**Background**
We are a specialist maker of cell-biology instruments and sell through dealers, who install and service them. Laboratories that follow living cells for days now carry plates from incubator to microscope, which chills and shakes the cultures. They need a live-cell imaging gantry system: an imager that works inside the incubator, with its controller outside.

**Goals**
- Image six ANSI/SLAS microplates (127.76 x 85.48 x 14.4 mm) lying still, at the centre of every well of a 96-well plate.
- Show phase contrast and three fluorescence colours at 4x, 10x and 20x.
- Go from any well to any other within 4 s, and return to a field within 0.1 mm.
- Load from the front with one gloved hand. Vessels weigh up to 2 kg together.
- Let vessels be taken out during a power failure.
- Let a dealer's technician exchange the fluorescence optics and the phase lamp without tools once the covers are off.

**Constraints**
- Imager, without cables: at most 500 wide, 530 deep and 380 mm high, and 26 kg, for two people to lift.
- Controller, with its plugs: at most 500 wide, 680 deep and 160 mm high. It must carry the loaded imager on a bench, and also work at the end of a 2 m cable run.
- Incubator air: 37 °C, 95% humidity, 5% CO2. No mains voltage inside, and at most 60 W of heat.
- Supply: 230 V, at most 420 W for the whole system.
- Objectives are given: M25 x 0.75 thread, 60 mm parfocal, 29 mm across, the longest 49 mm from its shoulder.
- Nothing may move under power while a user can reach in.
- 300 systems a year, at a factory cost of at most €12,000 each.

## Design

**What six still plates demand**

1. **Travel.** The plates lie in three rows of two, 126 mm apart front to back and 132 mm across. Well centres of a 96-well plate span 63 x 99 mm, so the optics must cover 252 + 63 = 315 mm by 132 + 99 = 231 mm. I give them 320 x 250 mm.

2. **Speed.** 315 mm within 4 s asks for about 100 mm/s. A screw of 10 mm lead then turns at 600 rpm. A 2 mm lead would need 3,000 rpm, where a small stepper has little torque left.

3. **Heat and mains.** Computer, disks and mains supply stay in the controller. The imager gets 24 V through a 2 A fuse, so in normal use at most 48 W reaches the incubator.

**A lamp above, a lens below, a drawer between**

4. **A closed portal.** Phase contrast needs a lamp over the objective wherever it goes. A C-shaped arm passing behind the drawer would need a throat of 368 mm. With the optics fully back, its spine would stand 276 mm behind the case, making it about 750 mm deep. I therefore close the bridge into a portal round the drawer: bridge beam, two uprights and lamp beam, milled from 6061. Both beams end in rebates of the uprights, whose shoulders keep the portal square.

5. **One motor for carriage and lamp.** A separate lamp motor adds a driver and can lose step with the optics. A toothed belt over two 20-tooth pulleys ties the lamp's screw to the carriage's screw one to one. This serves the cost aim.

6. **Open-loop steppers.** The slides home on slotted sensors, the turret on a magnet, and sprung nuts take up backlash. Servo drives with encoders would cost more on every axis. The price is that a lost step goes unseen until the next homing.

**Force on each axis**

Rated force uses half the motor's holding torque; screw efficiencies are assumed and moving masses estimated.

| Axis | Needs | Has |
|---|---|---|
| Bridge, two 12 mm rails | 5.6 kg x 2 m/s² = 11 N, plus friction | 0.21 N m x 2π x 0.5 / 0.01 m = 66 N |
| Carriage, one 24 mm rail | about 3 kg x 2 m/s² = 6 N, plus friction of two screws | 0.13 x 2π x 0.5 / 0.01 = 41 N |
| Focus, crossed rollers | 30 N spring less 10 N weight = 20 N | 0.03 x 2π x 0.3 / 0.001 = 56 N |
| Turret | 0.1 N m to leave its detent | 0.03 N m x 110/22 = 0.15 N m |

**Three objectives under a thin drawer**

7. **A turret.** A linear changer for three 29 mm objectives sweeps 145 mm. Along the bridge's travel that makes 465 mm, between frames 436 mm apart. Turned across, it would reach 211.5 mm from the middle at full travel, and the right upright begins at 211 mm. An 84 mm drum fits. It runs on two preloaded bearings, and a ball drops into a hardened seat at each station.

8. **Focus.** Travel runs from -11 to +4 mm, and a plate is sharp at +2. There the longest objective passes 3.5 mm under the drawer's pan, and 1.5 mm at the upper stop. Tray pins are therefore flush below, and a pin in a slot limits the travel. The spring outweighs the stage everywhere, so the nut bears on one flank.

9. **Light.** Three LEDs join through two combiners and a three-band dichroic, in a module held by two thumb screws. The phase ring opens from radius 2 to 2.5 mm before a condenser of 25 mm focal length: NA 0.08 to 0.1. Three set screws centre it.

**Loading by hand, without disturbing the cells**

10. **Drawer.** The rear plates' far edges lie 83.5 mm from the case's rear and the bezel's face 472 mm, and gloved fingers need about 20 mm behind the plates, so the slides must open at least 472 - 83.5 + 20 = 408.5 mm. With 300 mm the rear two plates would stay inside the opening. The slides open 410 mm. The pawl's pivot leaves them only about 390 mm of length, so they are of an over-extending kind, 384 mm long. They are stainless, rated at 12 kg, and carry about 4 kg. Two sprung plungers press each plate into its pocket's corner, so it returns to the same place.

11. **One-hand opening.** The controller first parks the optics at the rear, which steadies the imager. Then a gear motor lifts the pawl, and an ejector pushes the drawer out 16 mm. The drawer's cam opens the door on the way, and torsion springs shut it behind the drawer. The cam is 354.5 mm long, to hold the door open over the whole travel. At the left end of the optics' travel the turning 4x objective would strike it by 2 mm, so the controller lowers the focus to -5 mm before the turret turns. Drawer and door switches in series disable the stepper drivers and the fan.

12. **Power failure.** A pin through the lowest front vent on the left reaches a hole in the pawl.

**Wires that roll, in wet air**

13. **Flat ribbons.** They are 0.3 mm thick and roll in three loops at a radius of 14 mm or more, held at both ends. In one piece, the camera's 1.5 m of ribbon would lose at least 1.5 x 4 + 1.5 = 7.5 dB, which uses up all of the 7.5 dB allowed, so a redriver on the bridge splits it.

14. **Damp.** Screws, pins, rails and bearings are stainless, aluminium is anodised or powder-coated, and boards are varnished. The rails are sealed only by their blocks' wipers.

**A controller that carries the imager**

15. Imager and vessels weigh 25.1 kg, or 62 N a foot on average; the open drawer adds about 22 N to each front foot, and optics that a power failure leaves at the front 12 N. The feet stand 33 mm inside the controller's walls, so each loads the cover with less than 3.5 N m. A hand that tips the imager by its drawer makes this (246 + 85) / 2 x 0.033 = 5.5 N m. Two channels spot-welded under the feet take it: 5,500 N mm / 63 mm³ = 87 MPa, against about 140 MPa at yield.

**Making 300 a year**

- Skins, roof, rear panel: 304 sheet, laser-cut; skins and roof are then bent. Skins are 1 mm, the roof 1.5 mm.
- Frames and drawer pan: 6061 plate, laser-cut, then drilled in jigs. The pan's tray rebate is milled.
- Base, beams, uprights, optical blocks, trays: milled 6061. Rail shoulders are cut with the rail seats.
- Turret spindle, its collar and preload sleeve, seat, catch and tray pins: turned 303.
- Door ramp, pusher, handle: acetal, because they slide or are touched.
- Bezel: moulded ABS. Its bevelled recess, ledge and bosses come out of a two-plate mould without slides. It is the only piece worth a mould at this volume.
- Controller case: 1.2 mm sheet steel, laser-cut and bent; its outer pieces are powder-coated.
- Bought: motors with screws, guides, slides, bearings, optics, camera, sensors, computer parts.

**Assembly**

1. Build the controller and close it.
2. Fit feet, rails, front frame with hinge, and bridge drive to the base.
3. Add bridge beam, carriage, focus stage, optics and turret.
4. Fit rear frame, slide beams and drawer. Shut the drawer, then tighten the right beam and the seat pin, which float 0.6 mm.
5. Close the portal, fit the belt and centre the phase ring.
6. Fit bezel, door, latch motor, cable trough, roof, skins and rear panel.
7. Stand the imager on the controller and plug in both cables; the two plugs differ in size.

For service, skins and rear panel come off with screws, and the lamp is held by one thumb screw.

**Check against the brief**

- Well centres: met. About 2 mm of travel remains front to back and 1.4 mm across. The outermost wells are not covered to their rims at high magnification, and in the right-hand plates the outermost column of a 384-well plate lies 0.8 mm out of reach.
- Three colours, phase contrast: provided; image quality to be tested.
- Three magnifications: missed. Objectives of this thread and parfocal length are made for a 200 mm tube lens; the model's has 100 mm, so the camera gets 2x, 5x and 10x. A 200 mm lens must replace it, and room for its longer path be worked out.
- Given objectives: thread, width and parfocal length met, with M25 x 0.75 seats 41.6 mm apart and focus at +2 mm. Whether their phase rings match NA 0.08 to 0.1 has to be asked of the buyer.
- Any well within 4 s: met by calculation, 315 / 100 + 100 / 2000 = 3.2 s.
- Return within 0.1 mm: to be tested.
- Front loading: to be tested with gloves. All six plates lift straight out, with 83.5 + 410 - 472 = 21.5 mm for fingers behind the rear two, only 1.5 mm more than I reckon they need.
- Stability with the drawer open: to be tested. Without its drawer the imager weighs about 21 kg, centred by my estimate 187 mm behind the front feet, which gives 38.7 N m. The loaded drawer takes 9.7 N m of this, and the parked optics add 8.8 N m. The 37.8 N m left are 85 N at the handle, 445 mm in front of the feet.
- 2 kg of vessels: within the slides' rating, about 4 kg of 12 kg; that the rating holds at 410 mm is to be checked with their maker. So is the room for two linked pinions in each middle member: fully open, the runner stands 454 - 398 = 56 mm clear of the channel, too far for one pinion to reach both racks. The open drawer's handle sinks by calculation 0.3 + 0.3 mm, for 0.1 mm of play in each of the slides' two sets of balls, and 0.6 mm as their middle members bend: 1.2 mm, to be tested.
- Power failure: to be tested; the left side must be reachable, so the buyer has yet to say what room the incubator leaves there.
- Exchange without tools: partly missed. Thumb screws hold both units, with access to be tested, but a new lamp's phase ring is centred with a key. Two knurled screws at its front, pushing against a spring, must replace its three set screws, as the rail's block leaves no room for fingers behind; the room for their heads near the lamp's thumb screw has to be worked out, and the reach tested.
- Imager size: met, 450 x 474 x 341 mm of 500 x 530 x 380 mm. Mass: met, 23.1 kg of 26 kg; the system's is 39.7 kg.
- Controller size: met, 438 x 612 x 140 mm over screws and the imager's plugs, of 500 x 680 x 160 mm. The mains plug, about 60 mm long, has 680 - 577 = 103 mm.
- Carrying the imager: to be tested. The cover lies 1.2 mm above the side walls' edges, so its four side screws, the rear panel and the fan wall pass the load down.
- 2 m cable run: length met; the cables are 3 m long, with over 2.5 m outside. The data cable is estimated to lose 6.7 of the 7.5 dB allowed, so its link is to be tested.
- Incubator: no mains inside, met. Heat met, 24 V x 2 A = 48 W of 60 W. Life in damp air to be tested.
- 420 W: met. Loads of 240 W at 80% efficiency draw 300 W.
- No powered motion within reach: partly missed. The interlock stops the four steppers and the fan, but not the latch motor, which finishes its turn as the drawer comes out. A solenoid that the same two switches cut off must replace this motor, so that the pawl's spring alone drops the hook. The drawer's switch must open only after the catch pin has passed the hook; the solenoid's pull, and its room clear of the pin for power failures, have to be worked out, and the release tested.
- Cost: not costed; all parts and work must be priced against the €12,000 before release. The shared lamp drive, open-loop steppers and single mould serve it.
- Weak spot: the lamp passes 6.3 mm under the thin roof, which I estimate sinks 5 mm under 200 N. Nothing heavy should stand on it. A stiffer or higher roof must be worked out; the brief leaves 380 - 341 = 39 mm for it.
- Weak spot: if a power failure leaves the optics at the front, about 45 N on the open drawer's handle lifts the rear feet. Nobody should lean on it. Vessels are taken out in just this state, so the rear feet need a hold-down, or the front feet a place farther forward.

The model that follows still has the set screws, the latch motor and the 100 mm tube lens. I won't release it until all three are changed and both weak spots mended.

design.py (build123d, millimetres) builds the pieces and their assembly, and ends with product, the parts list, where each made piece names the folder of its shop programs. Its other words: bodies: what moves as one, the first standing still; joins: how the copies of a body hold; joints: a tree, each at 0 in the pose drawn; stops: copies that meet at the end of a range; couples: gears, screws, belts and cables; followers: pushed along until they touch; springs: their two ends; cables: drawn only; order: each copy with the way it comes from, and how far; show: about six seconds of the product at work; carries: the load of its use; yearly: how many are made in a year; spec: the ratings, loads, sizes and flows of such a product; drives: what moves each axis; tools: tool points with their payload. Part 1 of 5:

FILE: design.py
"""Live-cell imaging gantry, standing on its controller.

x runs to the front, y to the right, z up. 
A piece is drawn about the datum of the link that carries it; small turned and bought pieces about their own axis."""

import math
from collections import namedtuple

from build123d import *


X, Y, Z = Vector(1, 0, 0), Vector(0, 1, 0), Vector(0, 0, 1)
SIDES = (-1, 1)

# Shell. Datum: the middle of its rear lower edge.
DEPTH, HALF, HEIGHT, CORNER = 472, 225, 331, 19
FOOT_D, FOOT_H = 55, 10
FEET = [(x, s * 182) for x in (43, 413) for s in SIDES]
SKIN, SKIN_END, SEAM, SKIN_UNDER = 1, 456, 183, 193
COVER_PLAY = 0.5  # the covers are located at the rear; their front flanges stand at least so far from frame and bezel
SKIN_FLANGE, SKIN_FLANGE_Z = 16, (26, 305)
VENT_L, VENT_W, VENT_PITCH, VENT_COUNT, VENT_ROWS, VENT_STEP, VENT_TOP = 13, 4, 28, 15, 9, 7.5, 288
NOTCH_L, NOTCH_Z = 88, 312
ROOF_T, ROOF_TAB, ROOF_APRON, ROOF_Y, ROOF_Z = 1.5, 120, 125, (-80, 0, 80), 322
ROOF_NICK = (3, 4)
TROUGH_T, TROUGH_Y = 2, (-223, -146)
TROUGH_TOP = NOTCH_Z + TROUGH_T
CORDS = {"Data": (7.5, 185, -208), "Power": (8, 135, -192.5)}  # the two captive cables: diameter, and x and y of the clip that grips each
COIL_AT, COIL_R, COIL_TURNS, COIL_PITCH = (-185, -410), {"Data": 72, "Power": 82}, 3.75, 9
CLIP_T, CLIP_HOLE = 1.2, 12
HUB_X, HUB_Y, HUB_SIZE = 55, -160.5, (50, 21, 9)
TERMINALS_AT, TERMINALS = (158, CORDS["Power"][2]), (18, 16, 12)

# Bezel, door and button
BEZEL_X, BEZEL_WALL, LEDGE_X, BEVEL_X, PANEL_T = SKIN_END + COVER_PLAY, 3, 462.5, 466, 3
OPENING, OPENING_Z, DIAGONAL = 200.6, (38, 304), -67
DOOR_GAP, DOOR_BEVEL, PANEL_TOP = 1.4, 2.5, 192
DOOR_X, DOOR_Z = 463, (195, OPENING_Z[1] - DOOR_GAP)
PADS, PAD_D = [(s * 191, 294) for s in SIDES], 13
HINGE_X, HINGE_Z, ROD_D, ROD_HALF, HINGE_Y = 456.5, 203.5, 8, 208, (142, 160)
CROSS_BAR_Z, HINGE_TAIL, HINGE_SCREW_Z = (176, 191), 6, 184  # the hinge blocks reach down behind a bar of the front frame
LUG_X, LUG_Y, LUG_TOP, LUG_FOOT, LUG_EAR, LUG_SET_Y = (447.5, 451), (160.3, 192.5), 217, 181, 196, 187
LUG_POSTS, POST_D = [(s * y, 213) for s in SIDES for y in (166.5, 175.5)], 5.4
# Two torsion springs, 1.1 N mm a degree each: 0.1 N m on the shut door and 0.29 on the open one, against 0.03 and 0.19 of its weight
SPRING_WIRE, SPRING_R, SPRING_TURNS, SPRING_PITCH, SPRING_LEG, SPRING_PRELOAD, SPRING_Y = 1.2, 4.9, 10, 1.3, 14, 45, 194
STRIP_HALF, STRIP_Z, STRIP_T = 150, (285, 293), 6
RAMP_STUDS, RAMP_T = [(-170, z) for z in (222, 256)], 3
RAMP_Y, RAMP_Z, RAMP_PEAK = (-175, -152, -143), (217.5, 252, 282), (450, 276)  # its flange and its track
DOOR_SWITCH_AT, DOOR_MAGNET = (-135, 309), (5, 3)
PANEL_STUDS = [(-193, 176), (193, 176), (193, 60), (-95, 45)]
BUTTON = (-208, 40, 61)  # its square corner and the length of its legs
BUTTON_BOARD, BUTTON_BOSSES, BUTTON_PORT = (-219, -172, 27, 74), [(-215, 62), (-180, 32)], (-193, 47)
BUTTON_X, KEY_AT, KEY_FOAM = 461.4, (-187, 63), (16, 12, 4)  # the board's back, and the touch key's electrode and foam

# Frame
BASE_Z, BASE_HALF, PLATE = (1, 8), 205, 8
REAR_X, FRONT_X, FRAME_HALF = 2, 446, 222.8
FRAME_DOWELS = [(x + PLATE / 2, s * 145) for x in (REAR_X, FRONT_X) for s in SIDES]
BOARD_Y, BOARD_Z, BOARD_SIZE, BOARD_T, SPACER = -40, 240, (160, 100), 1.6, 6
FAN_AT, FAN = (120, 285), (60, 15, 50)
MOTION_PORTS = {"power": (-95, 290), "hub": (-72, 290), "fan": (40, 272), "drawer": (40, 243), "latch switch": (-120, 229), "latch": (-120, 217),  # y and z of its plugs
                "button": (-120, 206), "gantry": (-84, 190), "x motor": (-60, 190), "lamp": (-44, 190), "y home": (-30, 190), "y motor": (0, 190)}

# Drawer. Datum: the shell's, moved to the drawer's middle.
DRAWER_Y, DRAWER_X, DRAWER_HALF, DRAWER_Z, DRAWER_CORNER = 17, (44, 453), 170, (237.5, 243.5), 8
SIDE_T, SIDE_Z, SIDE_SCREWS, BACK_TOP = 2.5, (235, 256), (70, 160, 250, 340, 405), 260
PAN_HALF, PAN_MID, PAN_HOLES = DRAWER_HALF - SIDE_T, sum(DRAWER_Z) / 2, [(420, -162), (438, -159)]
SLIDE_X, SLIDE_H, SLIDE_T, SLIDE_Z, RUNNER_END = (14, 398), 30, 12, 250, 411
DRAWER_OUT, MIDDLE_END = 410, 358
MIDDLE_OUT = DRAWER_OUT / 2  # two linked pinions in each middle member, at least 56 apart, turn alike, the rear one on the channel's rack and the front one on the runner's, so it comes out half as far
SLIDE_FIXED, SLIDE_MOVING, BEAM_Z, LEFT_BEAM_END = (40, 150, 260, 345), (127, 257, 387), (226, 266), 394
BEAM_Y = [DRAWER_Y + s * (DRAWER_HALF + SLIDE_T + PLATE / 2) for s in SIDES]
# The left beam is the drawer's datum. The right one lies on a dowel in each frame and, like the seat pin, floats 0.6 either way on its screws,
# which are tightened last, with the drawer shut
BEAM_SCREW_Z, BEAM_REST, FLOAT_HOLE = (238, 258), (BEAM_Y[1], BEAM_Z[0] - 2), 5.2
TRAY, TRAY_Y, TRAY_PITCH, TRAY_LEDGE, TRAY_FLOOR, TRAY_PINS = (125, 292, 8), 5, 126, 1.5, 2.5, [(-38.5, s * 138) for s in SIDES]
TRAY_Z = DRAWER_Z[0] + TRAY_FLOOR
RIB_HALF, POCKET_HALF, POCKET_END, POCKET_R = 2.2, 43, 130.5, 1.55  # two pockets for the footprint of ANSI/SLAS 1: 127.76 x 85.48, corners from R1.58
REAR_RELIEF, FRONT_RELIEF, RELIEF_R = (51.5, 20, 114), (49, 51, 55), 3.2  # finger reliefs: the rear one's depth and ends, and the depths of those in front
PLUNGER_Z, PLUNGER_Y, TRAY_BEVEL = 4.1, 66, 0.8
TRAY_HOLES = [*[(d, x, s * y) for s in SIDES for d, x, y in ((7, -49, 137), (4.2, 35.5, 138))], (4.5, 49.5, 136)]  # diameter, x and y
HANDLE_X, HANDLE_HALF, HANDLE_FLAT, HANDLE_H, HANDLE_PITCH = (442, 453), 152, 46, (13, 30), 56
CATCH_X, CATCH_Z, CATCH_D, CATCH_L, PUSHER_AT, PUSHER_R, PUSHER_H = 436, 251, 5, 20, (442, 159), 11, 10.5
CAM_X, CAM_Z, CAM_T, CAM_NOSE, CAM_R = (105, 459.5), (211, 251), 5, 6, 19
CAM_SCREWS = [(x, 230) for x in (132, 232, 332, 432)]
SEAT_Y, SEAT_Z, DRAWER_FLAG = 150, 251, 57
EJECTOR_Y, EJECTOR_HEAD, EJECT, OVERTRAVEL = -150, 5, 16, 1

# Latch, on the front end of the left slide beam. Datum: the shell's.
LATCH_Y, LATCH_BLOCK_X, LATCH_LOW, LATCH_SCREW_Z = BEAM_Y[0] - PLATE / 2, (364, 414), 214, (222, 240, 258)
LATCH_FACE, LATCH_PAD, LATCH_Z = 420, 422, (200, 232, 264)  # the bracket's plate and its pad; the plate's foot, the leg's foot and the top of both
LATCH_LEG, LATCH_EDGE, LATCH_NECK = (-217, -204), -208, 422.5  # the leg reaches the frame's post, and the bridge's upright passes behind it
LATCH_AT, LATCH_MOTOR, MOUNT_T = (434, 213), (22, 35, 8, 16), 6  # the gear motor's axis; its diameter, length, pilot and hole pitch
MOTOR_Y = LATCH_Y - PLATE - MOUNT_T
ECCENTRIC_D, ECCENTRIC_L, THROW, LATCH_SHAFT, SHAFT_FLAT, ECCENTRIC_SET = 13, 13.5, 2, 4, 1.5, 3.5
PAWL_AT, PAWL_T, PAWL_WASHER, PAWL_SHOULDER, PAWL_HOOK = (407, 250), 4, 0.8, 5, 3.8
PAWL_BACK, PAWL_SPRING_Z, PAWL_SEAT = PAWL_AT[0] - 6, 262, 8
PAWL_Y = LATCH_Y + PAWL_WASHER + PAWL_SHOULDER / 2
LATCH_SWITCH_AT, LATCH_CLIP, LATCH_CLIP_D = (427, 249), (-200, 239), 4

# Gantry. The bridge's datum lies under the optical axis, in the shell's middle plane.
AXIS_X, Y_TRAVEL, X_TRAVEL, FOCUS_RANGE = 252.5, 320, 250, (-11, 4)
TRAY_X = [AXIS_X + k * TRAY_PITCH for k in (-1, 0, 1)]
SCREW_D, SCREW_LEAD, NUT_PITCH, BUFFER_H = 8, 10, 17, 6
Y_RAIL_Y, Y_RAIL_Z, Y_RAIL_X, Y_SCREW_Z, Y_MOUNT_X = 125, 7, 242.5, 24, 50.5
BRIDGE_U, BRIDGE_Z, BRIDGE_HALF, BRIDGE_MID = (-28, 8), (30, 52), 211, -10
Y_BLOCKS, FOOT_Z = (BRIDGE_MID - 19, BRIDGE_MID + 19), 20
X_SCREW_U, X_SCREW_Z, X_RAIL_Y, X_MOUNT_Y, X_BLOCKS = -50, 58, 8, -185, (-37, 25)
ARM_Y, ARM_SCREWS, ARM_BUFFER = (-141, 193), (-19, 2), (-30, 60)
LAMP_RISE, LAMP_BEAM_H, LAMP_RAIL_U, LAMP_RAIL_Y, LAMP_BLOCK = 253, 15, -21, 42, 28
LAMP_BEAM_Z, LAMP_SCREW_Z = BRIDGE_Z[1] + LAMP_RISE, X_SCREW_Z + LAMP_RISE
UPRIGHT_Z, PULLEY_Y, PULLEY_D = (38, 296), 201.5, 12.2
SHOULDER_H, LAMP_BEAM_STEP = 1.5, (-143, 303)  # the shoulders of rails and uprights; y and z of the step that passes under the trough
BEAM_END, UPRIGHT_GRIP = BRIDGE_HALF + SHOULDER_H, 2.3  # both beams end in rebates of the uprights
BELT_L, PULLEY_TEETH, IDLER_Z, IDLER_Y, IDLER_W, TAKE_UP = 550, 20, 281, (202, 208), 9.5, 3
BELT_SPAN = BELT_L - 2 * PULLEY_TEETH - LAMP_RISE  # from pulley to idler to pulley
IDLER_U = X_SCREW_U - math.sqrt((BELT_SPAN ** 2 - LAMP_RISE ** 2) * (1 / 4 - ((IDLER_Z - X_SCREW_Z - LAMP_RISE / 2) / BELT_SPAN) ** 2))
NOTCH_H, SHELF_T, SHELF_U, GUIDE_U = 9, 3, (19, 32), (14.5, 24.5)  # the cables' way under the bridge, along it and under the lamp beam
REDRIVER, REDRIVER_AT = (36, 16, 5), (-100, 44)  # on the bridge beam's front face: its size, and y and z of its middle
Y_HOME, X_HOME, Z_HOME = (AXIS_X - Y_TRAVEL / 2 + BRIDGE_MID, -60), (24, -14), (-10, 32)

# Optical head but for the turret. Datum: on the optical axis, level with the shell's underside.
CARRIAGE_Z, FOLD_TOP, MODULE_TOP, LID_T = (66, 72), 106, 135, 2
FOLD_Z, CAMERA_V, BEAM_HEIGHT, CUBE = 88, -45, 121, 20
OPTICS_U, OPTICS_V, MODULE_END, LED_PORTS, PORT_D = (-19, 28), (-59.5, 17), -68, (-20, -40), 15
DICHROIC, DICHROIC_OPENING, DICHROIC_OPENING_R = (18, 26, 1), 15, 3.2
COMBINER_STOP = (6.5, LED_PORTS[0] - CUBE / 2 - 1.6)  # a dowel for the middle seat; the other two lie in the channel's ends
FOLD_DOWELS, MODULE_DOWELS, CAMERA_SCREW = [(22, -52), (22, 9)], [(-15, -28), (-15, 10)], (-15, CAMERA_V)
COLUMN_V, COLUMN_U, COLUMN_TOP, SHELF_Z = (48, 56), (-37, 12), 140, (104, 110)
Z_SLIDE_U, Z_SCREW, LEG_V, LEG_Z, STOP_AT = -10, (-55, 42), (28, 36), 100, (-28.5, 125)
Z_SLIDE_SIDES, STOP_SLOT = (Z_SLIDE_U - 15, Z_SLIDE_U + 15), 6  # the slide's front side is its datum, and lies against a shoulder of the column and one of the leg
HEAD_BOARD = (21, 59, 74, 138)
HEAD_PORTS = {"gantry": (59, 88), "z motor": (59, 107), "turret motor": (59, 118), "index": (53, 138), "x home": (25, 90), "z home": (25, 98),
              "blue": (25, 106), "green": (25, 114), "red": (25, 122)}
HEAD_Y, DECK_Z, DISC_Z, DISC_D, HUB_D = 14, (153, 161), (163, 193), 84, 78
OBJECTIVE_R, OBJECTIVE_Z, OBJECTIVE_D = 24, 183, 29  # the objectives' shoulders are sunk into the drum
# The objectives are 60 parfocal, so a microplate is in focus at +2. The longest then passes 3.5 under the drawer's pan, and 1.5 at the upper stop
OBJECTIVE_L = (49, 44, 30)
MODULE, TURRET_TEETH, PINION_TEETH, GEAR_W, PINION_ANGLE = 0.8, 110, 22, 5, 233
BACKLASH, GEAR_CENTRES = 0.06, MODULE * (TURRET_TEETH + PINION_TEETH) / 2
PINION_AT = (-OBJECTIVE_R + GEAR_CENTRES * math.cos(math.radians(PINION_ANGLE)), GEAR_CENTRES * math.sin(math.radians(PINION_ANGLE)))
DETENT_Z, POST_V, POST_TOP, INDEX_U = 171.5, (47, 56), 176, -16
POST_DOWELS = [(u, sum(POST_V) / 2) for u in (-27, -15)]
DETENT_BALL, DETENT_PRESS, DETENT_STROKE, DETENT_FLANK = 2.5, 0.15, 0.8, 30
DETENT_SEAT, DETENT_CREST = (4, 5, 0.8), 1  # a seat's diameter, its depth in the rim and its height over it; the radius of its crest
DETENT_APEX = DETENT_SEAT[2] - DETENT_CREST * math.tan(math.radians(DETENT_FLANK))
DETENT_V = DISC_D / 2 + DETENT_APEX + DETENT_BALL / 2 / math.cos(math.radians(DETENT_FLANK))  # the ball's centre, in a seat
RACE_W, RACE_GAP, SLEEVE_H, WAVE_H, COLLAR_H = 5, 1, 22, 0.6, 3  # the turret's stack: two bearings and their spacer, sleeve, wave washer, collar
RACE_TOP = DISC_Z[0] + 2 * RACE_W + RACE_GAP
COLLAR_Z = RACE_TOP + SLEEVE_H + WAVE_H
LAMP_Z, LAMP_D, LAMP_SPIGOT = (284, 311, 320), 24, 20
# The annulus lies in the condenser's focal plane and is lit through an opal disc: a hollow cone of NA 0.08 to 0.1 fills a field 8 across at the cells
CONDENSER_D, CONDENSER_T, CONDENSER_R, BACK_FOCUS = 20, 6.3, 12.9, 20.8
ANNULUS_D, ANNULUS_T, SLIT_R, DIFFUSER_T, LAMP_LED_Z = 12, 0.5, (2, 2.5), 1.5, 315.5
ANNULUS_Z = LAMP_Z[0] + CONDENSER_T + BACK_FOCUS - ANNULUS_T / 2
# Three set screws shift the annulus's cell by 0.7 either way, which turns the cone by 28 mrad onto the objectives' phase rings; a key reaches each past the rail
CELL_Z, CELL_R, CELL_RIM, CELL_PLAY = (305.5, 313), 7, 7.6, 0.7
CENTRING_Z, CENTRING_ANGLES, CENTRING_L = 308, (0, 110, -110), 5

# Controller, a 19-inch 3U case. Datum: on the floor, under the middle of its rear face.
CASE_L, CASE_HALF, CASE_Z, CASE_T, CASE_BACK = 577, 216, (7, 140), 1.2, 47
BAND_X, LIP_Z, COVER_SCREWS, BAND_SCREWS = (546, 562), 130, (31, 492), (26, 73.5, 121)
WALL_Y, FLOOR_Z = CASE_HALF - CASE_T, CASE_Z[0] + CASE_T
SLOT_L, SLOT_W, SLOT_PITCH, SLOT_ROWS = 19, 3, 7.07, (29.5, 79.5, 104.5)
SLOT_GROUPS = {-1: [(81.5, 15), (435, 15)], 1: [(81.5, 31)]}  # first slot and count, on the left and on the right
RACK_X, RACK_Z, RACK_BARE, SPARE_HOLES = [68 + 93 * k for k in range(5)], 53, 347, [(85, 92), (184, 92)]
REAR_RIVETS, WALL_RIVETS = [(6, 25), (6, 109)], [(319, 28), (319, 99)]
FAN_WALL_X, CASE_FANS, CASE_FAN = 325, (-130, 0, 130), (80, 25, 71.5)
DISK, DISK_X, DISK_Y, DISK_Z, BRACKET_T = (147, 101.6, 26), 465, -110, [12 + 28 * k for k in range(4)], 1.5
CASE_FEET, FLOOR_LIP = [(x, s * 188) for x in (30, 535) for s in SIDES], 10  # beside the walls, which bring the imager's weight down
CASE_SOCKETS, BRACES = {"Data": (12, -176, 80), "Power": (8, -150, 63)}, [x + CASE_BACK for x, y in FEET[::2]]
CABLE_WINDOW, EARTH_STUD = (45, 85, 30, 115), (205, 65)
# To microATX: the board's corner behind its ports, holes B, C, F, H, J, L, M and R from there, and the I/O aperture of 158.75 x 44.45
ATX_X, ATX_Y, ATX_SIDE, MAINBOARD_Z = CASE_T + 2.1, 47, 243.84, CASE_Z[0] + 8 + BOARD_T
MAINBOARD_POSTS = [(ATX_X + x, ATX_Y - y) for x, y in ((10.16, 209.55), (10.16, 163.83), (33.02, 6.35), (165.1, 163.83), (165.1, 6.35), (237.49, 163.83), (237.49, 6.35), (165.1, 229.87))]
ATX_APERTURE = (ATX_Y + 2.44 - 158.75, ATX_Y + 2.44, MAINBOARD_Z - 3.81, MAINBOARD_Z - 3.81 + 44.45)
# To ATX: the supply's size and its four holes, from its lower left corner as seen from behind
PSU, PSU_Y = (140, 150, 86), 205
PSU_SCREWS = [(PSU_Y - y, FLOOR_Z + z) for y, z in ((6, 80), (144, 80), (144, 16), (30, 6))]

CONTROLLER = Pos(-CASE_BACK, 0, 0)
IMAGER = Pos(0, 0, CASE_Z[1] + FOOT_H)
DRAWER = IMAGER * Pos(0, DRAWER_Y, 0)
BRIDGE = IMAGER * Pos(AXIS_X, 0, 0)
HEAD = BRIDGE * Pos(0, HEAD_Y, 0)
TURRET = HEAD * Pos(-OBJECTIVE_R, 0, 0)
DATUM = {"controller": CONTROLLER, "frame": IMAGER, "door": IMAGER, "drawer": DRAWER, "bridge": BRIDGE, "carriage": HEAD, "focus": HEAD, "lamp": HEAD}

# Miniature profile rails: rail width, height, hole pitch, screw, counterbore depth; block height, width, length, hole pitches
Guide = namedtuple("Guide", "width high pitch screw sink top wide long along across")
RAIL_9 = Guide(9, 6.5, 20, 3, 3.5, 10, 20, 40, 16, 15)
RAIL_12 = Guide(12, 8, 25, 3, 4.5, 13, 27, 35, 15, 20)
RAIL_WIDE = Guide(24, 8.5, 40, 4, 4.5, 14, 40, 46, 15, 28)
Y_RAIL_L, X_RAIL_L, LAMP_RAIL_L = 400, 358, 290
# Stepper frames: side, hole pitch, thread, pilot
Nema = namedtuple("Nema", "side pitch thread pilot")
NEMA_17, NEMA_11 = Nema(42.3, 31, 3, 22), Nema(28, 23, 2.5, 22)
PITCH = {2: 0.4, 2.5: 0.45, 3: 0.5, 4: 0.7, 5: 0.8, 6: 1}
UNC_SCREW, UNC_D, UNC_PITCH, UNC_L = "Pan screw UNC", 3.505, 0.794, 4.76  # 6-32 x 3/16, for disks and ATX supply; a disk's side holes take 3.56 of it at most
CLEAR = {2: 2.4, 2.5: 2.9, 3: 3.4, UNC_D: 4, 4: 4.5}
SENSOR_HOLES = 19
PRESS = {3: 2.98, 4: 3.98, 5: 4.98, 16: 15.99}  # reamed or bored for dowels and bearings


def grid(a, b, pitch_a, pitch_b):
    return [(a + i * pitch_a / 2, b + j * pitch_b / 2) for i in SIDES for j in SIDES]


def rail_holes(guide, length, middle=0):
    count = int((length - 12) // guide.pitch) + 1
    return [middle + (k - (count - 1) / 2) * guide.pitch for k in range(count)]


def on(axis, at, points):
    """Points of a sketch across that axis, in space."""
    return [{"x": (at, a, b), "y": (a, at, b), "z": (a, b, at)}[axis] for a, b in points]


BEZEL_BOSSES, BEZEL_POSTS = [(-160, 319.5), (160, 319.5), (-211, 20), (211, 20)], [(-70, 16), (70, 16)]
MOTION_POSTS = grid(BOARD_Y, BOARD_Z, BOARD_SIZE[0] - 10, BOARD_SIZE[1] - 10)
HEAD_POSTS = grid(35, 106, 18, 54)
Z_SLIDE_BASE, Z_SLIDE_TABLE = grid(Z_SLIDE_U, 114.5, 18, 25), grid(Z_SLIDE_U, 119.5, 18, 25)
FASCIA_POSTS = grid(0, 73.5, 390, 100)
SUPPLY_SCREWS = [(185, 138), (275, 138)]
DISK_FEET = {s: [(DISK_X + k * 50, DISK_Y + s * (DISK[1] / 2 + 11)) for k in SIDES] for s in SIDES}
CASE_FAN_HOLES = [p for y in CASE_FANS for p in grid(y, 73.5, CASE_FAN[2], CASE_FAN[2])[::3]]

# Every set of screws: the link that carries it, the screw, the way it points, what it clamps, and the seats of its heads.
# Those on a moving link, and all set screws, shoulder screws and plungers, are fitted with medium thread lock.
Screws = namedtuple("Screws", "link piece way grip seats")
SCREWS = {
    "foot": Screws("frame", "Button screw M4x10", Z, 4, on("z", -3, FEET)),
    "y rail": Screws("frame", "Cap screw M3x8", -Z, 3.5, on("z", Y_RAIL_Z + 3.5, [(x, s * Y_RAIL_Y) for s in SIDES for x in rail_holes(RAIL_12, Y_RAIL_L, Y_RAIL_X)])),
    "rear frame": Screws("frame", "Button screw M4x16", Z, 7, on("z", BASE_Z[0], [(REAR_X + PLATE / 2, s * y) for s in SIDES for y in (75, 180)])),
    "front frame": Screws("frame", "Button screw M4x16", Z, 7, on("z", BASE_Z[0], [(FRONT_X + PLATE / 2, s * y) for s in SIDES for y in (75, 180)])),
    "y mount": Screws("frame", "Cap screw M4x16", -Z, 10, on("z", 18, [(Y_MOUNT_X + PLATE / 2, s * 28) for s in SIDES])),
    "y motor": Screws("frame", "Cap screw M3x12", -X, PLATE, on("x", Y_MOUNT_X + PLATE, grid(0, Y_SCREW_Z, NEMA_17.pitch, NEMA_17.pitch))),
    "y sensor": Screws("frame", "Cap screw M2.5x8", -Z, 3, on("z", BASE_Z[1] + 3, [(Y_HOME[0], Y_HOME[1] + s * SENSOR_HOLES / 2) for s in SIDES])),
    "left beam rear": Screws("frame", "Countersunk screw M4x16", X, PLATE, [(REAR_X, BEAM_Y[0], z) for z in BEAM_SCREW_Z]),
    "right beam rear": Screws("frame", "Button screw M4x16", X, PLATE, [(REAR_X, BEAM_Y[1], z) for z in BEAM_SCREW_Z]),
    "right beam front": Screws("frame", "Button screw M4x16", -X, PLATE, [(FRONT_X + PLATE, BEAM_Y[1], z) for z in BEAM_SCREW_Z]),
    "left slide": Screws("frame", "Button screw M4x8", Y, 5.2, on("y", BEAM_Y[0] - 1.2, [(x, SLIDE_Z) for x in SLIDE_FIXED])),
    "right slide": Screws("frame", "Button screw M4x8", -Y, 5.2, on("y", BEAM_Y[1] + 1.2, [(x, SLIDE_Z) for x in SLIDE_FIXED])),
    "latch block": Screws("frame", "Cap screw M4x10", Y, 3.5, on("y", LATCH_Y - 3.5, [(372, 236), (372, 258), (386, 247)])),
    "latch bracket": Screws("frame", "Button screw M4x16", -X, LATCH_PAD - LATCH_BLOCK_X[1], [(LATCH_PAD, LATCH_Y - PLATE / 2, z) for z in LATCH_SCREW_Z]),
    "latch leg": Screws("frame", "Countersunk screw M4x16", -X, PLATE, [(FRONT_X + PLATE, LATCH_LEG[0] + 6, z) for z in BEAM_SCREW_Z]),
    "latch mount": Screws("frame", "Cap screw M3x12", X, LATCH_FACE - LATCH_BLOCK_X[1], [(LATCH_BLOCK_X[1], MOTOR_Y + MOUNT_T / 2, LATCH_AT[1] + s * 7) for s in SIDES]),
    "latch motor": Screws("frame", "Cap screw M2x6", -Y, 3, [(LATCH_AT[0], MOTOR_Y + 3, LATCH_AT[1] + s * LATCH_MOTOR[3] / 2) for s in SIDES]),
    "latch clip": Screws("frame", "Button screw M4x8", -X, 2 * CLIP_T, [(LATCH_FACE + 2 * CLIP_T, LATCH_CLIP[0] + CLIP_HOLE, LATCH_CLIP[1])]),
    "door switch": Screws("frame", "Button screw M3x8", -X, 3, [(FRONT_X + PLATE + 3, DOOR_SWITCH_AT[0] + s * 7, DOOR_SWITCH_AT[1]) for s in SIDES]),
    "hinge block": Screws("frame", "Cap screw M3x12", X, HINGE_TAIL, [(FRONT_X - HINGE_TAIL, s * sum(HINGE_Y) / 2 + k * 4.5, HINGE_SCREW_Z) for s in SIDES for k in SIDES]),
    "door lugs": Screws("door", "Cap screw M3x8", X, LUG_X[1] - LUG_X[0], on("x", LUG_X[0], LUG_POSTS)),
    "bezel": Screws("frame", "Flanged screw M3x12", X, PLATE, on("x", FRONT_X, BEZEL_BOSSES)),
    "button board": Screws("frame", "Cap screw M2x6", X, BOARD_T, on("x", BUTTON_X, BUTTON_BOSSES)),
    "skin rear": Screws("frame", "Button screw M4x10", X, 2 * SKIN, on("x", 0, [(s * 215, z) for s in SIDES for z in (45, 165, 288)] + [(-215, 306)])),
    "roof": Screws("frame", "Button screw M4x10", X, ROOF_T, on("x", REAR_X - ROOF_T, [(y, ROOF_Z) for y in ROOF_Y])),
    # Tight in the front frame; their shanks stand through the roof's front flange and hold it down, whatever the roof's length
    "roof front": Screws("frame", "Button screw M4x16", X, 0, on("x", FRONT_X, [(y, ROOF_Z) for y in ROOF_Y])),
    "skin bottom": Screws("frame", "Button screw M3x6", Z, SKIN, on("z", 0, [(x, s * 199) for s in SIDES for x in (100, 228, 356, 444)])),
    "trough": Screws("frame", "Button screw M3x8", -Z, TROUGH_T, on("z", TROUGH_TOP, [(x + PLATE / 2, y) for x in (REAR_X, FRONT_X) for y in (-206, -191)])),
    "hub": Screws("frame", "Button screw M3x6", Z, TROUGH_T, on("z", NOTCH_Z, [(HUB_X + s * 18, HUB_Y) for s in SIDES])),
    "terminals": Screws("frame", "Button screw M3x6", Z, TROUGH_T, on("z", NOTCH_Z, [(TERMINALS_AT[0], TERMINALS_AT[1] + s * 4.5) for s in SIDES])),
    "clips": Screws("frame", "Button screw M4x10", -Z, 2 * CLIP_T + TROUGH_T, on("z", TROUGH_TOP + 2 * CLIP_T, [(x, y + CLIP_HOLE) for _, x, y in CORDS.values()])),
    "seat pin": Screws("frame", "Button screw M4x16", X, PLATE, [(REAR_X, DRAWER_Y + SEAT_Y, SEAT_Z)]),
    "drawer sensor": Screws("frame", "Cap screw M2.5x8", -X, 3, on("x", REAR_X + PLATE + 3, [(DRAWER_Y + DRAWER_FLAG + s * SENSOR_HOLES / 2, SEAT_Z) for s in SIDES])),
    "motion board": Screws("frame", "Cap screw M3x12", -X, SPACER + BOARD_T, on("x", REAR_X + PLATE + SPACER + BOARD_T, MOTION_POSTS)),
    "fan": Screws("frame", "Cap screw M3x20", -X, FAN[1], on("x", REAR_X + PLATE + FAN[1], grid(*FAN_AT, FAN[2], FAN[2]))),
    "y blocks": Screws("bridge", "Cap screw M3x10", -Z, 6.5, on("z", FOOT_Z + 6.5, [p for s in SIDES for u in Y_BLOCKS for p in grid(u, s * Y_RAIL_Y, RAIL_12.along, RAIL_12.across)])),
    "bridge foot": Screws("bridge", "Cap screw M4x16", -Z, 8, on("z", BRIDGE_Z[0] + 8, grid(BRIDGE_MID, 0, 22, 2 * Y_RAIL_Y))),
    "x rail": Screws("bridge", "Cap screw M4x10", -Z, 4, on("z", BRIDGE_Z[1] + 4, [(BRIDGE_MID, y) for y in rail_holes(RAIL_WIDE, X_RAIL_L, X_RAIL_Y)])),
    "y nut block": Screws("bridge", "Cap screw M4x16", -X, 10, on("x", BRIDGE_U[1] + 10, [(s * 9, 43) for s in SIDES])),
    "y nut": Screws("bridge", "Cap screw M3x10", -X, 4, on("x", BRIDGE_U[1] + 14, [(s * NUT_PITCH / 2, Y_SCREW_Z) for s in SIDES])),
    "x mount": Screws("bridge", "Cap screw M3x16", -Z, 9.5, on("z", BRIDGE_Z[1] + 9.5, [(u, X_MOUNT_Y + PLATE / 2) for u in ARM_SCREWS])),
    "x motor": Screws("bridge", "Cap screw M3x12", -Y, PLATE, on("y", X_MOUNT_Y + PLATE, grid(X_SCREW_U, X_SCREW_Z, NEMA_17.pitch, NEMA_17.pitch))),
    "x arm": Screws("bridge", "Cap screw M3x16", -Z, 9.5, on("z", BRIDGE_Z[1] + 9.5, [(u, ARM_Y[1] + PLATE / 2) for u in ARM_SCREWS])),
    "lamp arm": Screws("bridge", "Cap screw M3x16", -Z, 9.5, on("z", LAMP_BEAM_Z + 9.5, [(u, y + PLATE / 2) for y in ARM_Y for u in ARM_SCREWS])),
    "left upright": Screws("bridge", "Cap screw M4x10", Y, UPRIGHT_GRIP, on("y", -BEAM_END - UPRIGHT_GRIP, [(BRIDGE_MID + s * 10, z) for z in UPRIGHT_Z for s in SIDES])),
    "right upright": Screws("bridge", "Cap screw M4x10", -Y, UPRIGHT_GRIP, on("y", BEAM_END + UPRIGHT_GRIP, [(BRIDGE_MID + s * 10, z) for z in UPRIGHT_Z for s in SIDES])),
    "lamp rail": Screws("bridge", "Cap screw M3x8", -Z, 3, on("z", LAMP_BEAM_Z + 3, [(LAMP_RAIL_U, y) for y in rail_holes(RAIL_9, LAMP_RAIL_L, LAMP_RAIL_Y)])),
    "idler bracket": Screws("bridge", "Cap screw M3x16", -Y, PLATE, on("y", BRIDGE_HALF + PLATE, [(BRIDGE_MID + s * 9, IDLER_Z) for s in SIDES])),
    "idler": Screws("bridge", "Cap screw M3x16", -Y, IDLER_W, [(IDLER_U, IDLER_Y[1] + IDLER_W, IDLER_Z)]),
    "redriver": Screws("bridge", "Button screw M3x10", -X, REDRIVER[2], [(BRIDGE_U[1] + REDRIVER[2], REDRIVER_AT[0] + s * 8, REDRIVER_AT[1]) for s in SIDES]),
    "cable shelf": Screws("bridge", "Countersunk screw M3x8", -Z, SHELF_T, on("z", BRIDGE_Z[0] + SHELF_T, [(X_HOME[0], s * Y_RAIL_Y + 9) for s in SIDES])),
    "cable guide": Screws("bridge", "Button screw M3x8", Z, SHELF_T, on("z", LAMP_BEAM_Z - LAMP_BEAM_H - SHELF_T, [(-2, -165), (-2, 175)])),
    "x blocks": Screws("carriage", "Cap screw M3x6", -Z, 2.6, on("z", CARRIAGE_Z[0] + 2.6, [p for v in X_BLOCKS for p in grid(BRIDGE_MID, v, RAIL_WIDE.across, RAIL_WIDE.along)])),
    "x nut block": Screws("carriage", "Cap screw M3x10", -Z, 2.6, on("z", CARRIAGE_Z[0] + 2.6, [(X_SCREW_U + s * 14, 0) for s in SIDES])),
    "x nut": Screws("carriage", "Cap screw M3x10", Y, 4, on("y", -9, [(X_SCREW_U + s * NUT_PITCH / 2, X_SCREW_Z) for s in SIDES])),
    "column": Screws("carriage", "Cap screw M3x10", Z, 2.6, on("z", CARRIAGE_Z[1] - 2.6, [(u, COLUMN_V[0] + 4) for u in (-29, 4)])),
    "z slide base": Screws("carriage", "Cap screw M3x8", -Y, 4.6, on("y", COLUMN_V[0] + 4.6, Z_SLIDE_BASE)),
    "z motor": Screws("carriage", "Cap screw M2.5x10", -Z, 6, on("z", SHELF_Z[1], grid(*Z_SCREW, NEMA_11.pitch, NEMA_11.pitch))),
    "fold block": Screws("carriage", "Cap screw M3x16", -Z, 10.5, on("z", CARRIAGE_Z[1] + 10.5, [(21, -40), (21, -2), (-14.5, -17.5)])),
    "x sensor": Screws("carriage", "Cap screw M2.5x8", Z, 3, on("z", CARRIAGE_Z[0] - 3, [(X_HOME[0] + s * SENSOR_HOLES / 2, X_HOME[1]) for s in SIDES])),
    "z sensor": Screws("carriage", "Cap screw M2.5x8", -Z, 3, on("z", CARRIAGE_Z[1] + 3, [(Z_HOME[0], Z_HOME[1] + s * SENSOR_HOLES / 2) for s in SIDES])),
    "head board": Screws("carriage", "Cap screw M3x12", -X, SPACER + BOARD_T, on("x", COLUMN_U[1] + SPACER + BOARD_T, HEAD_POSTS)),
    "module lid": Screws("carriage", "Button screw M3x6", -Z, LID_T, on("z", MODULE_TOP + LID_T, [(-15, -60), (-15, -8), (16, -62), (16, 2)])),
    "module": Screws("carriage", "Thumb screw M3x40", -Z, MODULE_TOP + LID_T - FOLD_TOP, on("z", MODULE_TOP + LID_T, [(22, -53), (22, 10)])),
    "side leds": Screws("carriage", "Cap screw M2x6", -X, BOARD_T, on("x", OPTICS_U[1] + BOARD_T, [(v, BEAM_HEIGHT + s * 11) for v in LED_PORTS for s in SIDES])),
    "end led": Screws("carriage", "Cap screw M2x6", Y, BOARD_T, on("y", MODULE_END - BOARD_T, [(0, BEAM_HEIGHT + s * 11) for s in SIDES])),
    "z slide table": Screws("focus", "Cap screw M3x8", Y, 4.6, on("y", LEG_V[1] - 4.6, Z_SLIDE_TABLE)),
    "deck": Screws("focus", "Cap screw M3x12", -Z, 4.6, on("z", DECK_Z[0] + 4.6, [(u, LEG_V[0] + 4) for u in (-24, -2)])),
    "z nut": Screws("focus", "Cap screw M2.5x12", -Z, 8, on("z", DECK_Z[1], [(Z_SCREW[0] + s * 7, Z_SCREW[1]) for s in SIDES])),
    "turret motor": Screws("focus", "Cap screw M2.5x8", -Z, 4.5, on("z", DECK_Z[0] + 4.5, grid(*PINION_AT, NEMA_11.pitch, NEMA_11.pitch))),
    "post": Screws("focus", "Cap screw M3x20", -Z, POST_TOP - DECK_Z[1], on("z", POST_TOP, [(u, sum(POST_V) / 2) for u in (-33, -9)])),
    "lamp block": Screws("lamp", "Cap screw M3x8", -Z, 5, on("z", LAMP_Z[2], grid(LAMP_RAIL_U, LAMP_BLOCK, RAIL_9.across, RAIL_9.along))),
    "lamp nut": Screws("lamp", "Cap screw M3x10", -Y, 4, on("y", -2, [(X_SCREW_U + s * NUT_PITCH / 2, LAMP_SCREW_Z) for s in SIDES])),
    "lamp": Screws("lamp", "Thumb screw M3x8", -X, 1, [(LAMP_SPIGOT / 2 + 8, 0, 315)]),
    "drawer back": Screws("drawer", "Button screw M3x8", X, SIDE_T, [(DRAWER_X[0], k * 120, PAN_MID) for k in (-1, 0, 1)]),
    "handle": Screws("drawer", "Button screw M3x12", Z, DRAWER_Z[1] - DRAWER_Z[0], on("z", DRAWER_Z[0], [(HANDLE_X[0] + 5, (k - 2.5) * HANDLE_PITCH) for k in range(6)])),
    "cam": Screws("drawer", "Button screw M3x6", Y, SIDE_T, on("y", -DRAWER_HALF, CAM_SCREWS)),
    "catch pin": Screws("drawer", "Cap screw M2.5x8", -Y, SIDE_T, [(CATCH_X, -PAN_HALF, CATCH_Z)]),
    "pusher": Screws("drawer", "Button screw M4x16", Z, PUSHER_H, on("z", DRAWER_Z[0] - PUSHER_H, [PUSHER_AT])),
    "fan wall": Screws("controller", "Pan screw M3x6", Z, 2 * CASE_T, on("z", CASE_Z[0], [(FAN_WALL_X - 9, y) for y in (-150, 0, 195)])),
    "case fans": Screws("controller", "Pan screw M4x30", -X, CASE_FAN[1] + CASE_T, on("x", FAN_WALL_X + CASE_T + CASE_FAN[1], CASE_FAN_HOLES)),
    "disk feet": Screws("controller", "Pan screw M3x6", Z, CASE_T + BRACKET_T, on("z", CASE_Z[0], DISK_FEET[-1] + DISK_FEET[1])),
    "mainboard": Screws("controller", "Pan screw M3x6", -Z, BOARD_T, on("z", MAINBOARD_Z, MAINBOARD_POSTS)),
    "supply": Screws("controller", "Pan screw M3x6", Z, CASE_T, on("z", CASE_Z[0], SUPPLY_SCREWS)),
    "psu": Screws("controller", UNC_SCREW, X, CASE_T, on("x", 0, PSU_SCREWS)),
    "fascia": Screws("controller", "Pan screw M3x6", X, CASE_T, on("x", BAND_X[1] - CASE_T, FASCIA_POSTS)),
    "display": Screws("controller", "Pan screw M3x6", X, CASE_T, on("x", BAND_X[1] - CASE_T, grid(100, 95, 75, 31))),
}
for side, hand in zip(SIDES, ("left", "right")):
    SCREWS[f"{hand} side"] = Screws("drawer", "Countersunk screw M3x8", Y * -side, SIDE_T, [(x, side * DRAWER_HALF, PAN_MID) for x in SIDE_SCREWS])
    SCREWS[f"{hand} runner"] = Screws("drawer", "Button screw M4x6", Y * side, SIDE_T, [(x, side * PAN_HALF, SLIDE_Z) for x in SLIDE_MOVING])
    SCREWS[f"{hand} rack"] = Screws("controller", "Pan screw M4x6", Y * -side, CASE_T, on("y", side * WALL_Y, [(x, RACK_Z) for x in RACK_X if side > 0 or x != RACK_BARE]))
    SCREWS[f"{hand} cover"] = Screws("controller", "Pan screw M4x6", Y * -side, 2 * CASE_T, on("y", side * CASE_HALF, [(x, 133.5) for x in COVER_SCREWS]))
    SCREWS[f"{hand} band"] = Screws("controller", "Pan screw M4x6", Y * -side, 2 * CASE_T, on("y", side * CASE_HALF, [(BAND_X[0] + 6.5, z) for z in BAND_SCREWS]))
    SCREWS[f"{hand} disks"] = Screws("controller", UNC_SCREW, Y * -side, BRACKET_T, on("y", DISK_Y + side * (DISK[1] / 2 + BRACKET_T), [(DISK_X + k * 50.8, z + 6.4) for z in DISK_Z for k in SIDES]))
# Cable clamps: the width and height of the opening, and the screw's distance from its middle
CLAMP_SIZES, CLAMP_TAB = {"Cable clamp": (18, 4, 14.8), "Ribbon clamp": (14, 1.4, 11.2)}, 1.5
RIBBON_T, Y_LANE, X_LANE, LAMP_LANE = 0.3, -155, 25.25, sum(GUIDE_U) / 2  # flat flexible cables, and the middles of their three rolling loops
SHELF_TOP, SHELF_CLAMPS = BRIDGE_Z[0] + SHELF_T, (-60, 45)
# The link, the piece, the way the seats face, the side of the tabs, and the middles of the seats
CLAMPS = {"beam clamps": ("frame", "Cable clamp", -Y, Z, [(x, LATCH_Y, 239) for x in (95, 205, 320)]),
          "base clamp": ("frame", "Ribbon clamp", Z, -Y, [(220, Y_LANE, BASE_Z[1])]),
          "bridge clamp": ("bridge", "Ribbon clamp", -Z, -Y, [(0, Y_LANE, BRIDGE_Z[0] + NOTCH_H)]),
          "shelf clamps": ("bridge", "Ribbon clamp", Z, -X, [(X_LANE, y, SHELF_TOP) for y in SHELF_CLAMPS]),
          "carriage clamp": ("carriage", "Ribbon clamp", -Z, -X, [(X_LANE, 30, CARRIAGE_Z[0])]),
          "head clamp": ("carriage", "Ribbon clamp", X, Z, [(OPTICS_U[1], -20, 82)]),
          "lamp clamp": ("lamp", "Ribbon clamp", Z, -X, [(LAMP_LANE, 20, LAMP_Z[2])])}
for name, (link, piece, facing, tab, middles) in CLAMPS.items():
    SCREWS[f"{name} screws"] = Screws(link, "Button screw M3x6", -facing, CLAMP_TAB, [tuple(Vector(at) + tab * CLAMP_SIZES[piece][2] + facing * CLAMP_TAB) for at in middles])
WALL_SCREWS = ("left rack", "right rack", "left band", "right band")
CLINCHED = {3: ("fan wall", "disk feet"), 4: (*WALL_SCREWS, "case fans")}
WELDED, WELD_HOLE = ("left cover", "right cover"), 5  # too near the wall's edge for clinch nuts
CLINCH_HOLE = {3: 4.2, 4: 5.4}


# ---------------------------------------------------------------- sketches and features
def outline(*corners):
    """A closed sketch through corners (a, b), or (a, b, radius) where one is rounded."""
    with BuildSketch() as sketch:
        with BuildLine():
            ends = []
            for k, corner in enumerate(corners):
                here, before, after = (Vector(c[0], c[1]) for c in (corner, corners[k - 1], corners[(k + 1) % len(corners)]))
                radius = corner[2] if len(corner) > 2 else 0
                back, ahead = (before - here).normalized(), (after - here).normalized()
                half = math.acos(max(back.dot(ahead), -1)) / 2
                ends.append((here + back * radius / math.tan(half), here + ahead * radius / math.tan(half)))
                if radius:
                    ThreePointArc(ends[-1][0], here + (back + ahead).normalized() * radius * (1 / math.sin(half) - 1), ends[-1][1])
            for (_, start), (end, _) in zip(ends, ends[1:] + ends[:1]):
                if (end - start).length > 1e-6:
                    Line(start, end)
        make_face()
    return sketch.sketch


def rect(a0, a1, b0, b1, r=0):
    return outline((a0, b0, r), (a1, b0, r), (a1, b1, r), (a0, b1, r))


def square(side, a=0, b=0, r=0):
    return rect(a - side / 2, a + side / 2, b - side / 2, b + side / 2, r)


def discs(d, *centres):
    with BuildSketch() as sketch:
        with Locations(*(centres or [(0, 0)])):
            Circle(d / 2)
    return sketch.sketch


def slots(length, width, angle, *centres):
    with BuildSketch() as sketch:
        with Locations(*centres):
            SlotOverall(length, width, rotation=angle)
    return sketch.sketch


def relief(a, b, way_a, way_b):
    """Clears an inside corner for a square edge; the ways point out of the corner."""
    return discs(3.4, (a + 1.1 * way_a, b + 1.1 * way_b))


def folded(t, *path):
    """The section of a sheet that lies left of a path with square corners. A corner's inner radius is t, or its third number."""
    points = [Vector(p[0], p[1]) for p in path]
    lefts = [Z.cross((b - a).normalized()) for a, b in zip(points, points[1:])]
    near, far = [path[0]], [tuple(points[0] + lefts[0] * t)[:2]]
    for p, corner, before, after in zip(points[1:], path[1:], lefts, lefts[1:]):
        r, turns_left = corner[2] if len(corner) > 2 else t, before.cross(after).Z > 0
        near.append((p.X, p.Y, r + t * turns_left))
        far.append((*tuple(p + (before + after) * t)[:2], r + t * (not turns_left)))
    return outline(*near, path[-1], tuple(points[-1] + lefts[-1] * t)[:2], *far[::-1])


def gear(teeth):
    """Involute teeth of MODULE and 20 degrees, one of them on +x."""
    pitch, angle = MODULE * teeth / 2, math.radians(20)
    base, tip, root = pitch * math.cos(angle), pitch + MODULE, pitch - 1.25 * MODULE
    involute = lambda a: math.tan(a) - a
    half = lambda r: (math.pi * MODULE / 2 - BACKLASH) / (2 * pitch) + involute(angle) - involute(math.acos(min(base / r, 1)))
    polar = lambda r, a: (r * math.cos(a), r * math.sin(a))
    radii = (root, (max(base, root) + tip) / 2, tip)
    step, edges = 2 * math.pi / teeth, []
    for a in (k * step for k in range(teeth)):
        edges += [Edge.make_three_point_arc(*[polar(r, a + s * half(r)) for r in radii]) for s in SIDES]
        edges += [Edge.make_line(polar(tip, a - half(tip)), polar(tip, a + half(tip))), Edge.make_line(polar(root, a + half(root)), polar(root, a + step - half(root)))]
    with BuildSketch() as sketch:
        make_face(edges)
    return sketch.sketch


def plane(axis, at):
    """The sketch plane across an axis: its a and b are the other two coordinates, in their order."""
    return {"x": Plane.YZ.offset(at), "y": Plane.XZ.offset(-at), "z": Plane.XY.offset(at)}[axis]

def pad(axis, start, end, *sketches, mode=Mode.ADD):
    way = {"x": X, "y": Y, "z": Z}[axis] * math.copysign(1, end - start)
    extrude([plane(axis, start) * face for sketch in sketches for face in sketch.faces()], amount=abs(end - start), dir=way, mode=mode)


def cut(axis, start, end, *sketches):
    pad(axis, start, end, *sketches, mode=Mode.SUBTRACT)


def turned(*profile):
    """Revolves a profile of (radius, z) about z."""
    revolve(Plane.XZ * outline(*profile), Axis.Z)


def bore(d, depth, way, *mouths, lead=0):
    """Flat-bottomed holes, with a lead-in chamfer at the mouth."""
    with Locations(*[Plane(mouth, z_dir=way) for mouth in mouths]):
        Cylinder(d / 2, depth, align=(Align.CENTER, Align.CENTER, Align.MIN), mode=Mode.SUBTRACT)
        if lead:
            Cone(d / 2 + lead, d / 2, lead, align=(Align.CENTER, Align.CENTER, Align.MIN), mode=Mode.SUBTRACT)


def tap(d, depth, way, *mouths, blind=True):
    """Coarse threads at their major diameter; a blind one is drilled three pitches deeper."""
    bore(d, depth, way, *mouths)
    if blind:
        bore(d - PITCH[d], depth + 3 * PITCH[d], way, *mouths)


def size(piece):
    return (UNC_D, UNC_L) if piece == UNC_SCREW else tuple(map(float, piece.split(" M")[-1].split("x")))


def exits(name):
    """Where a set's screws leave what they clamp."""
    return [Vector(seat) + SCREWS[name].way * SCREWS[name].grip for seat in SCREWS[name].seats]


def clearance(*names, sink=0, d=None):
    """Clearance holes for sets of screws, counterbored so deep for their heads."""
    for name in names:
        _, piece, way, grip, seats = SCREWS[name]
        thread = size(piece)[0]
        bore(d or CLEAR[thread], grip, way, *seats, lead=round(1.12 * thread - CLEAR[thread] / 2, 2) * piece.startswith("Countersunk"))
        if sink:
            bore({2: 4.2, 2.5: 5, 3: 6, 4: 8}[thread], sink, -way, *seats)


def tapped(*names, through=0):
    """The threads that sets of screws go into: through a plate so thick, or two pitches past their tips."""
    for name in names:
        d, length = size(SCREWS[name].piece)
        tap(d, through or length - SCREWS[name].grip + 2 * PITCH[d], SCREWS[name].way, *exits(name), blind=not through)


def aim(at, way, x=None):
    """The place that puts a piece's origin at a point, with its z along a way."""
    return Location(Plane(at, x_dir=x, z_dir=way))


# ---------------------------------------------------------------- shell
def side_skin(side):
    with BuildPart() as skin:
        pad("x", SKIN, SKIN_END, folded(SKIN, (SKIN_UNDER, 0), (HALF, 0, CORNER - SKIN), (HALF, HEIGHT, CORNER - SKIN), (SEAM, HEIGHT)))
        low, high = SKIN_FLANGE_Z
        rear_high = NOTCH_Z if side < 0 else high
        for x, top in ((SKIN, rear_high), (SKIN_END, high)):  # room for the end flanges, and their bend reliefs
            cut("y", HALF - SKIN, HALF, rect(x - 2, x + 2, low, top), *[rect(x - 3, x + 3, z, z + 1.5) for z in (low - 1.5, top)])
        pad("z", low, high, folded(SKIN, (SKIN_END, HALF - SKIN_FLANGE), (SKIN_END, HALF), (SKIN_END - 2.5, HALF)))
        pad("z", low, rear_high, folded(SKIN, (SKIN + 2.5, HALF), (SKIN, HALF), (SKIN, HALF - SKIN_FLANGE)))
        if side < 0:
            cut("y", SEAM, HALF, rect(0, NOTCH_L, NOTCH_Z, HEIGHT))
            mirror(about=Plane.XZ, mode=Mode.REPLACE)
        clearance("skin rear", "skin bottom")
        vents = [((SKIN + SKIN_END) / 2 + (k - (VENT_COUNT - 1 - row % 2) / 2) * VENT_PITCH, VENT_TOP - row * VENT_STEP)
                 for row in range(VENT_ROWS) for k in range(VENT_COUNT - row % 2)]
        cut("y", side * (HALF - SKIN), side * HALF, slots(VENT_L, VENT_W, 0, *vents))
    return skin.part


def make_left_skin():
    return side_skin(-1)


def make_right_skin():
    return side_skin(1)


def make_top_panel():
    edge, under, rear, bend = SEAM - 0.6, HEIGHT - ROOF_T, REAR_X - ROOF_T, 2 * ROOF_T
    with BuildPart() as roof:  # sinks 3 under 100 N and 5 under 200 N; the lamp passes 6.3 below it
        pad("z", under, HEIGHT, rect(SKIN, SKIN_END, -edge, edge))
        for x in (rear, SKIN_END):  # room for the end flanges, and their bend reliefs
            cut("z", under, HEIGHT, rect(x - bend, x + bend, -ROOF_TAB, ROOF_TAB), *[rect(x - bend - 1, x + bend + 1, y, y + 1.5) for y in (-ROOF_TAB - 1.5, ROOF_TAB)])
        pad("y", -ROOF_TAB, ROOF_TAB, folded(ROOF_T, (SKIN_END, HEIGHT - SKIN_FLANGE), (SKIN_END, HEIGHT), (rear, HEIGHT), (rear, HEIGHT - SKIN_FLANGE)))
        start, end = REAR_X + PLATE + 2, FRONT_X - 2  # the side flanges run between the frames
        for y in (-edge, edge):
            cut("z", under, HEIGHT, rect(start, end, y - bend, y + bend), *[rect(x, x + 1.5, y - bend - 1, y + bend + 1) for x in (start - 1.5, end)],
                rect(SKIN_END - ROOF_NICK[0], SKIN_END, y - ROOF_NICK[1], y + ROOF_NICK[1]))
        pad("x", start, end, folded(ROOF_T, (edge, HEIGHT - 8), (edge, HEIGHT), (-edge, HEIGHT), (-edge, HEIGHT - 8)))
        pad("y", -edge, ROOF_T - edge, rect(start, ROOF_APRON, TROUGH_TOP + 0.5, HEIGHT - 8))  # the wall behind the cable notch
        clearance("roof")
        cut("x", SKIN_END - ROOF_T, SKIN_END, discs(FLOAT_HOLE, *[(y, ROOF_Z) for y in ROOF_Y]))
    return roof.part


def make_rear_panel():
    tab = ROOF_TAB + 1
    with BuildPart() as panel:
        pad("x", 0, SKIN, outline((-HALF, 0, CORNER), (HALF, 0, CORNER), (HALF, HEIGHT, CORNER), (-SEAM, HEIGHT, 1), (-SEAM, NOTCH_Z, 1), (-HALF, NOTCH_Z, 1)))
        cut("x", 0, SKIN, slots(44, 3.5, 0, *[(FAN_AT[0], FAN_AT[1] + 6.5 * k) for k in range(-3, 4)]),  # the fan's inlet
            rect(-tab, tab, HEIGHT - SKIN_FLANGE - COVER_PLAY, HEIGHT + 2, 1))  # round the roof's flange
        bore(10, SKIN, X, *[(0, y, z) for name in ("right beam rear", "seat pin") for _, y, z in SCREWS[name].seats])
        clearance("skin rear")
    return panel.part


def make_cable_trough():
    (outer, inner), neck, start, end = TROUGH_Y, -SEAM, REAR_X + PLATE + 3, FRONT_X - 5
    edge = inner - 2 * TROUGH_T
    with BuildPart() as trough:  # lies on both frames, and keeps cables and hub off the bridge but for its rear end
        pad("z", NOTCH_Z, TROUGH_TOP, outline((SKIN, outer), (FRONT_X + PLATE, outer), (FRONT_X + PLATE, neck), (end, neck, 1), (end, edge), (start, edge, 2),
                                              (start, neck, 1), (SKIN, neck)))
        pad("x", 32, end, folded(TROUGH_T, (edge - 1, NOTCH_Z), (inner, NOTCH_Z), (inner, HEIGHT - 4)))
        clearance("trough", "hub", "terminals", "clips")
    return trough.part


def opening(grow, bottom=0, diagonal=0):
    """The bezel's five-sided recess, grown all round, and further at its bottom and its slanted side."""
    y, low, high = OPENING + grow, OPENING_Z[0] - grow - bottom, OPENING_Z[1] + grow
    slant = DIAGONAL - grow * math.sqrt(2) - diagonal
    return outline((-y, slant + y, 16 + grow), (slant - low, low, 16 + grow), (y, low, 6 + grow), (y, high, 6 + grow), (-y, high, 6 + grow))


def triangle(grow):
    y, z, leg = BUTTON[0] - grow, BUTTON[1] - grow, BUTTON[2] + grow * (2 + math.sqrt(2))
    return outline((y, z, 13 + grow), (y + leg, z, 4 + grow), (y, z + leg, 4 + grow))


def bezel_block(inset, start, end):
    """The bezel's outer form, with one degree of draft and a rounded front edge."""
    with BuildPart() as block:
        loft([plane("x", x) * rect(d - HALF, HALF - d, d, HEIGHT - d, CORNER - d) for x, d in ((start, inset), (end, inset + 0.3))], ruled=True)
        fillet(block.edges().group_by(Axis.X)[-1], 4.5 - inset)
    return block.part


def bezel_recess(grow):
    """The bevelled recess that door and lower panel lie in; grown by the wall, its back."""
    rows = [(LEDGE_X - grow, opening(grow)), (BEVEL_X - 0.4 * grow, opening(grow + 0.15)), (DEPTH - 0.4 * grow, opening(grow + 8, 3, 6))]
    with BuildPart() as recess:
        loft([plane("x", x) * sketch for x, sketch in rows], ruled=True)
    return recess.part


def bezel_window():
    """What is open behind door and panel: a ledge stays round the panel, and a gusset in each upper corner."""
    y, top = OPENING - 0.6, OPENING_Z[1] - 0.6
    return outline((-186, 126, 8), (-112, 52, 8), (186, 52, 6), (186, 186, 1), (y, 186, 1), (y, top - 32, 2), (y - 32, top, 2),
                   (32 - y, top, 2), (-y, top - 32, 2), (-y, 186, 1), (-186, 186, 1))


def bezel_boss(r, high):
    """A drafted boss with a rounded root, from its free end to the wall."""
    with BuildPart() as boss:
        turned((0, 0), (r, 0), (r + 0.2, high, 0.8), (r + 1.2, high), (r + 1.2, high + 0.5), (0, high + 0.5))
    return boss.part


def rim(part, x):
    """The recess's edges in the plane x."""
    return [e for e in part.edges() if e.bounding_box().size.X < 0.01 and abs(e.center().X - x) < 0.01
            and abs(e.center().Y) < OPENING + 12 and OPENING_Z[0] - 15 < e.center().Z < OPENING_Z[1] + 12]
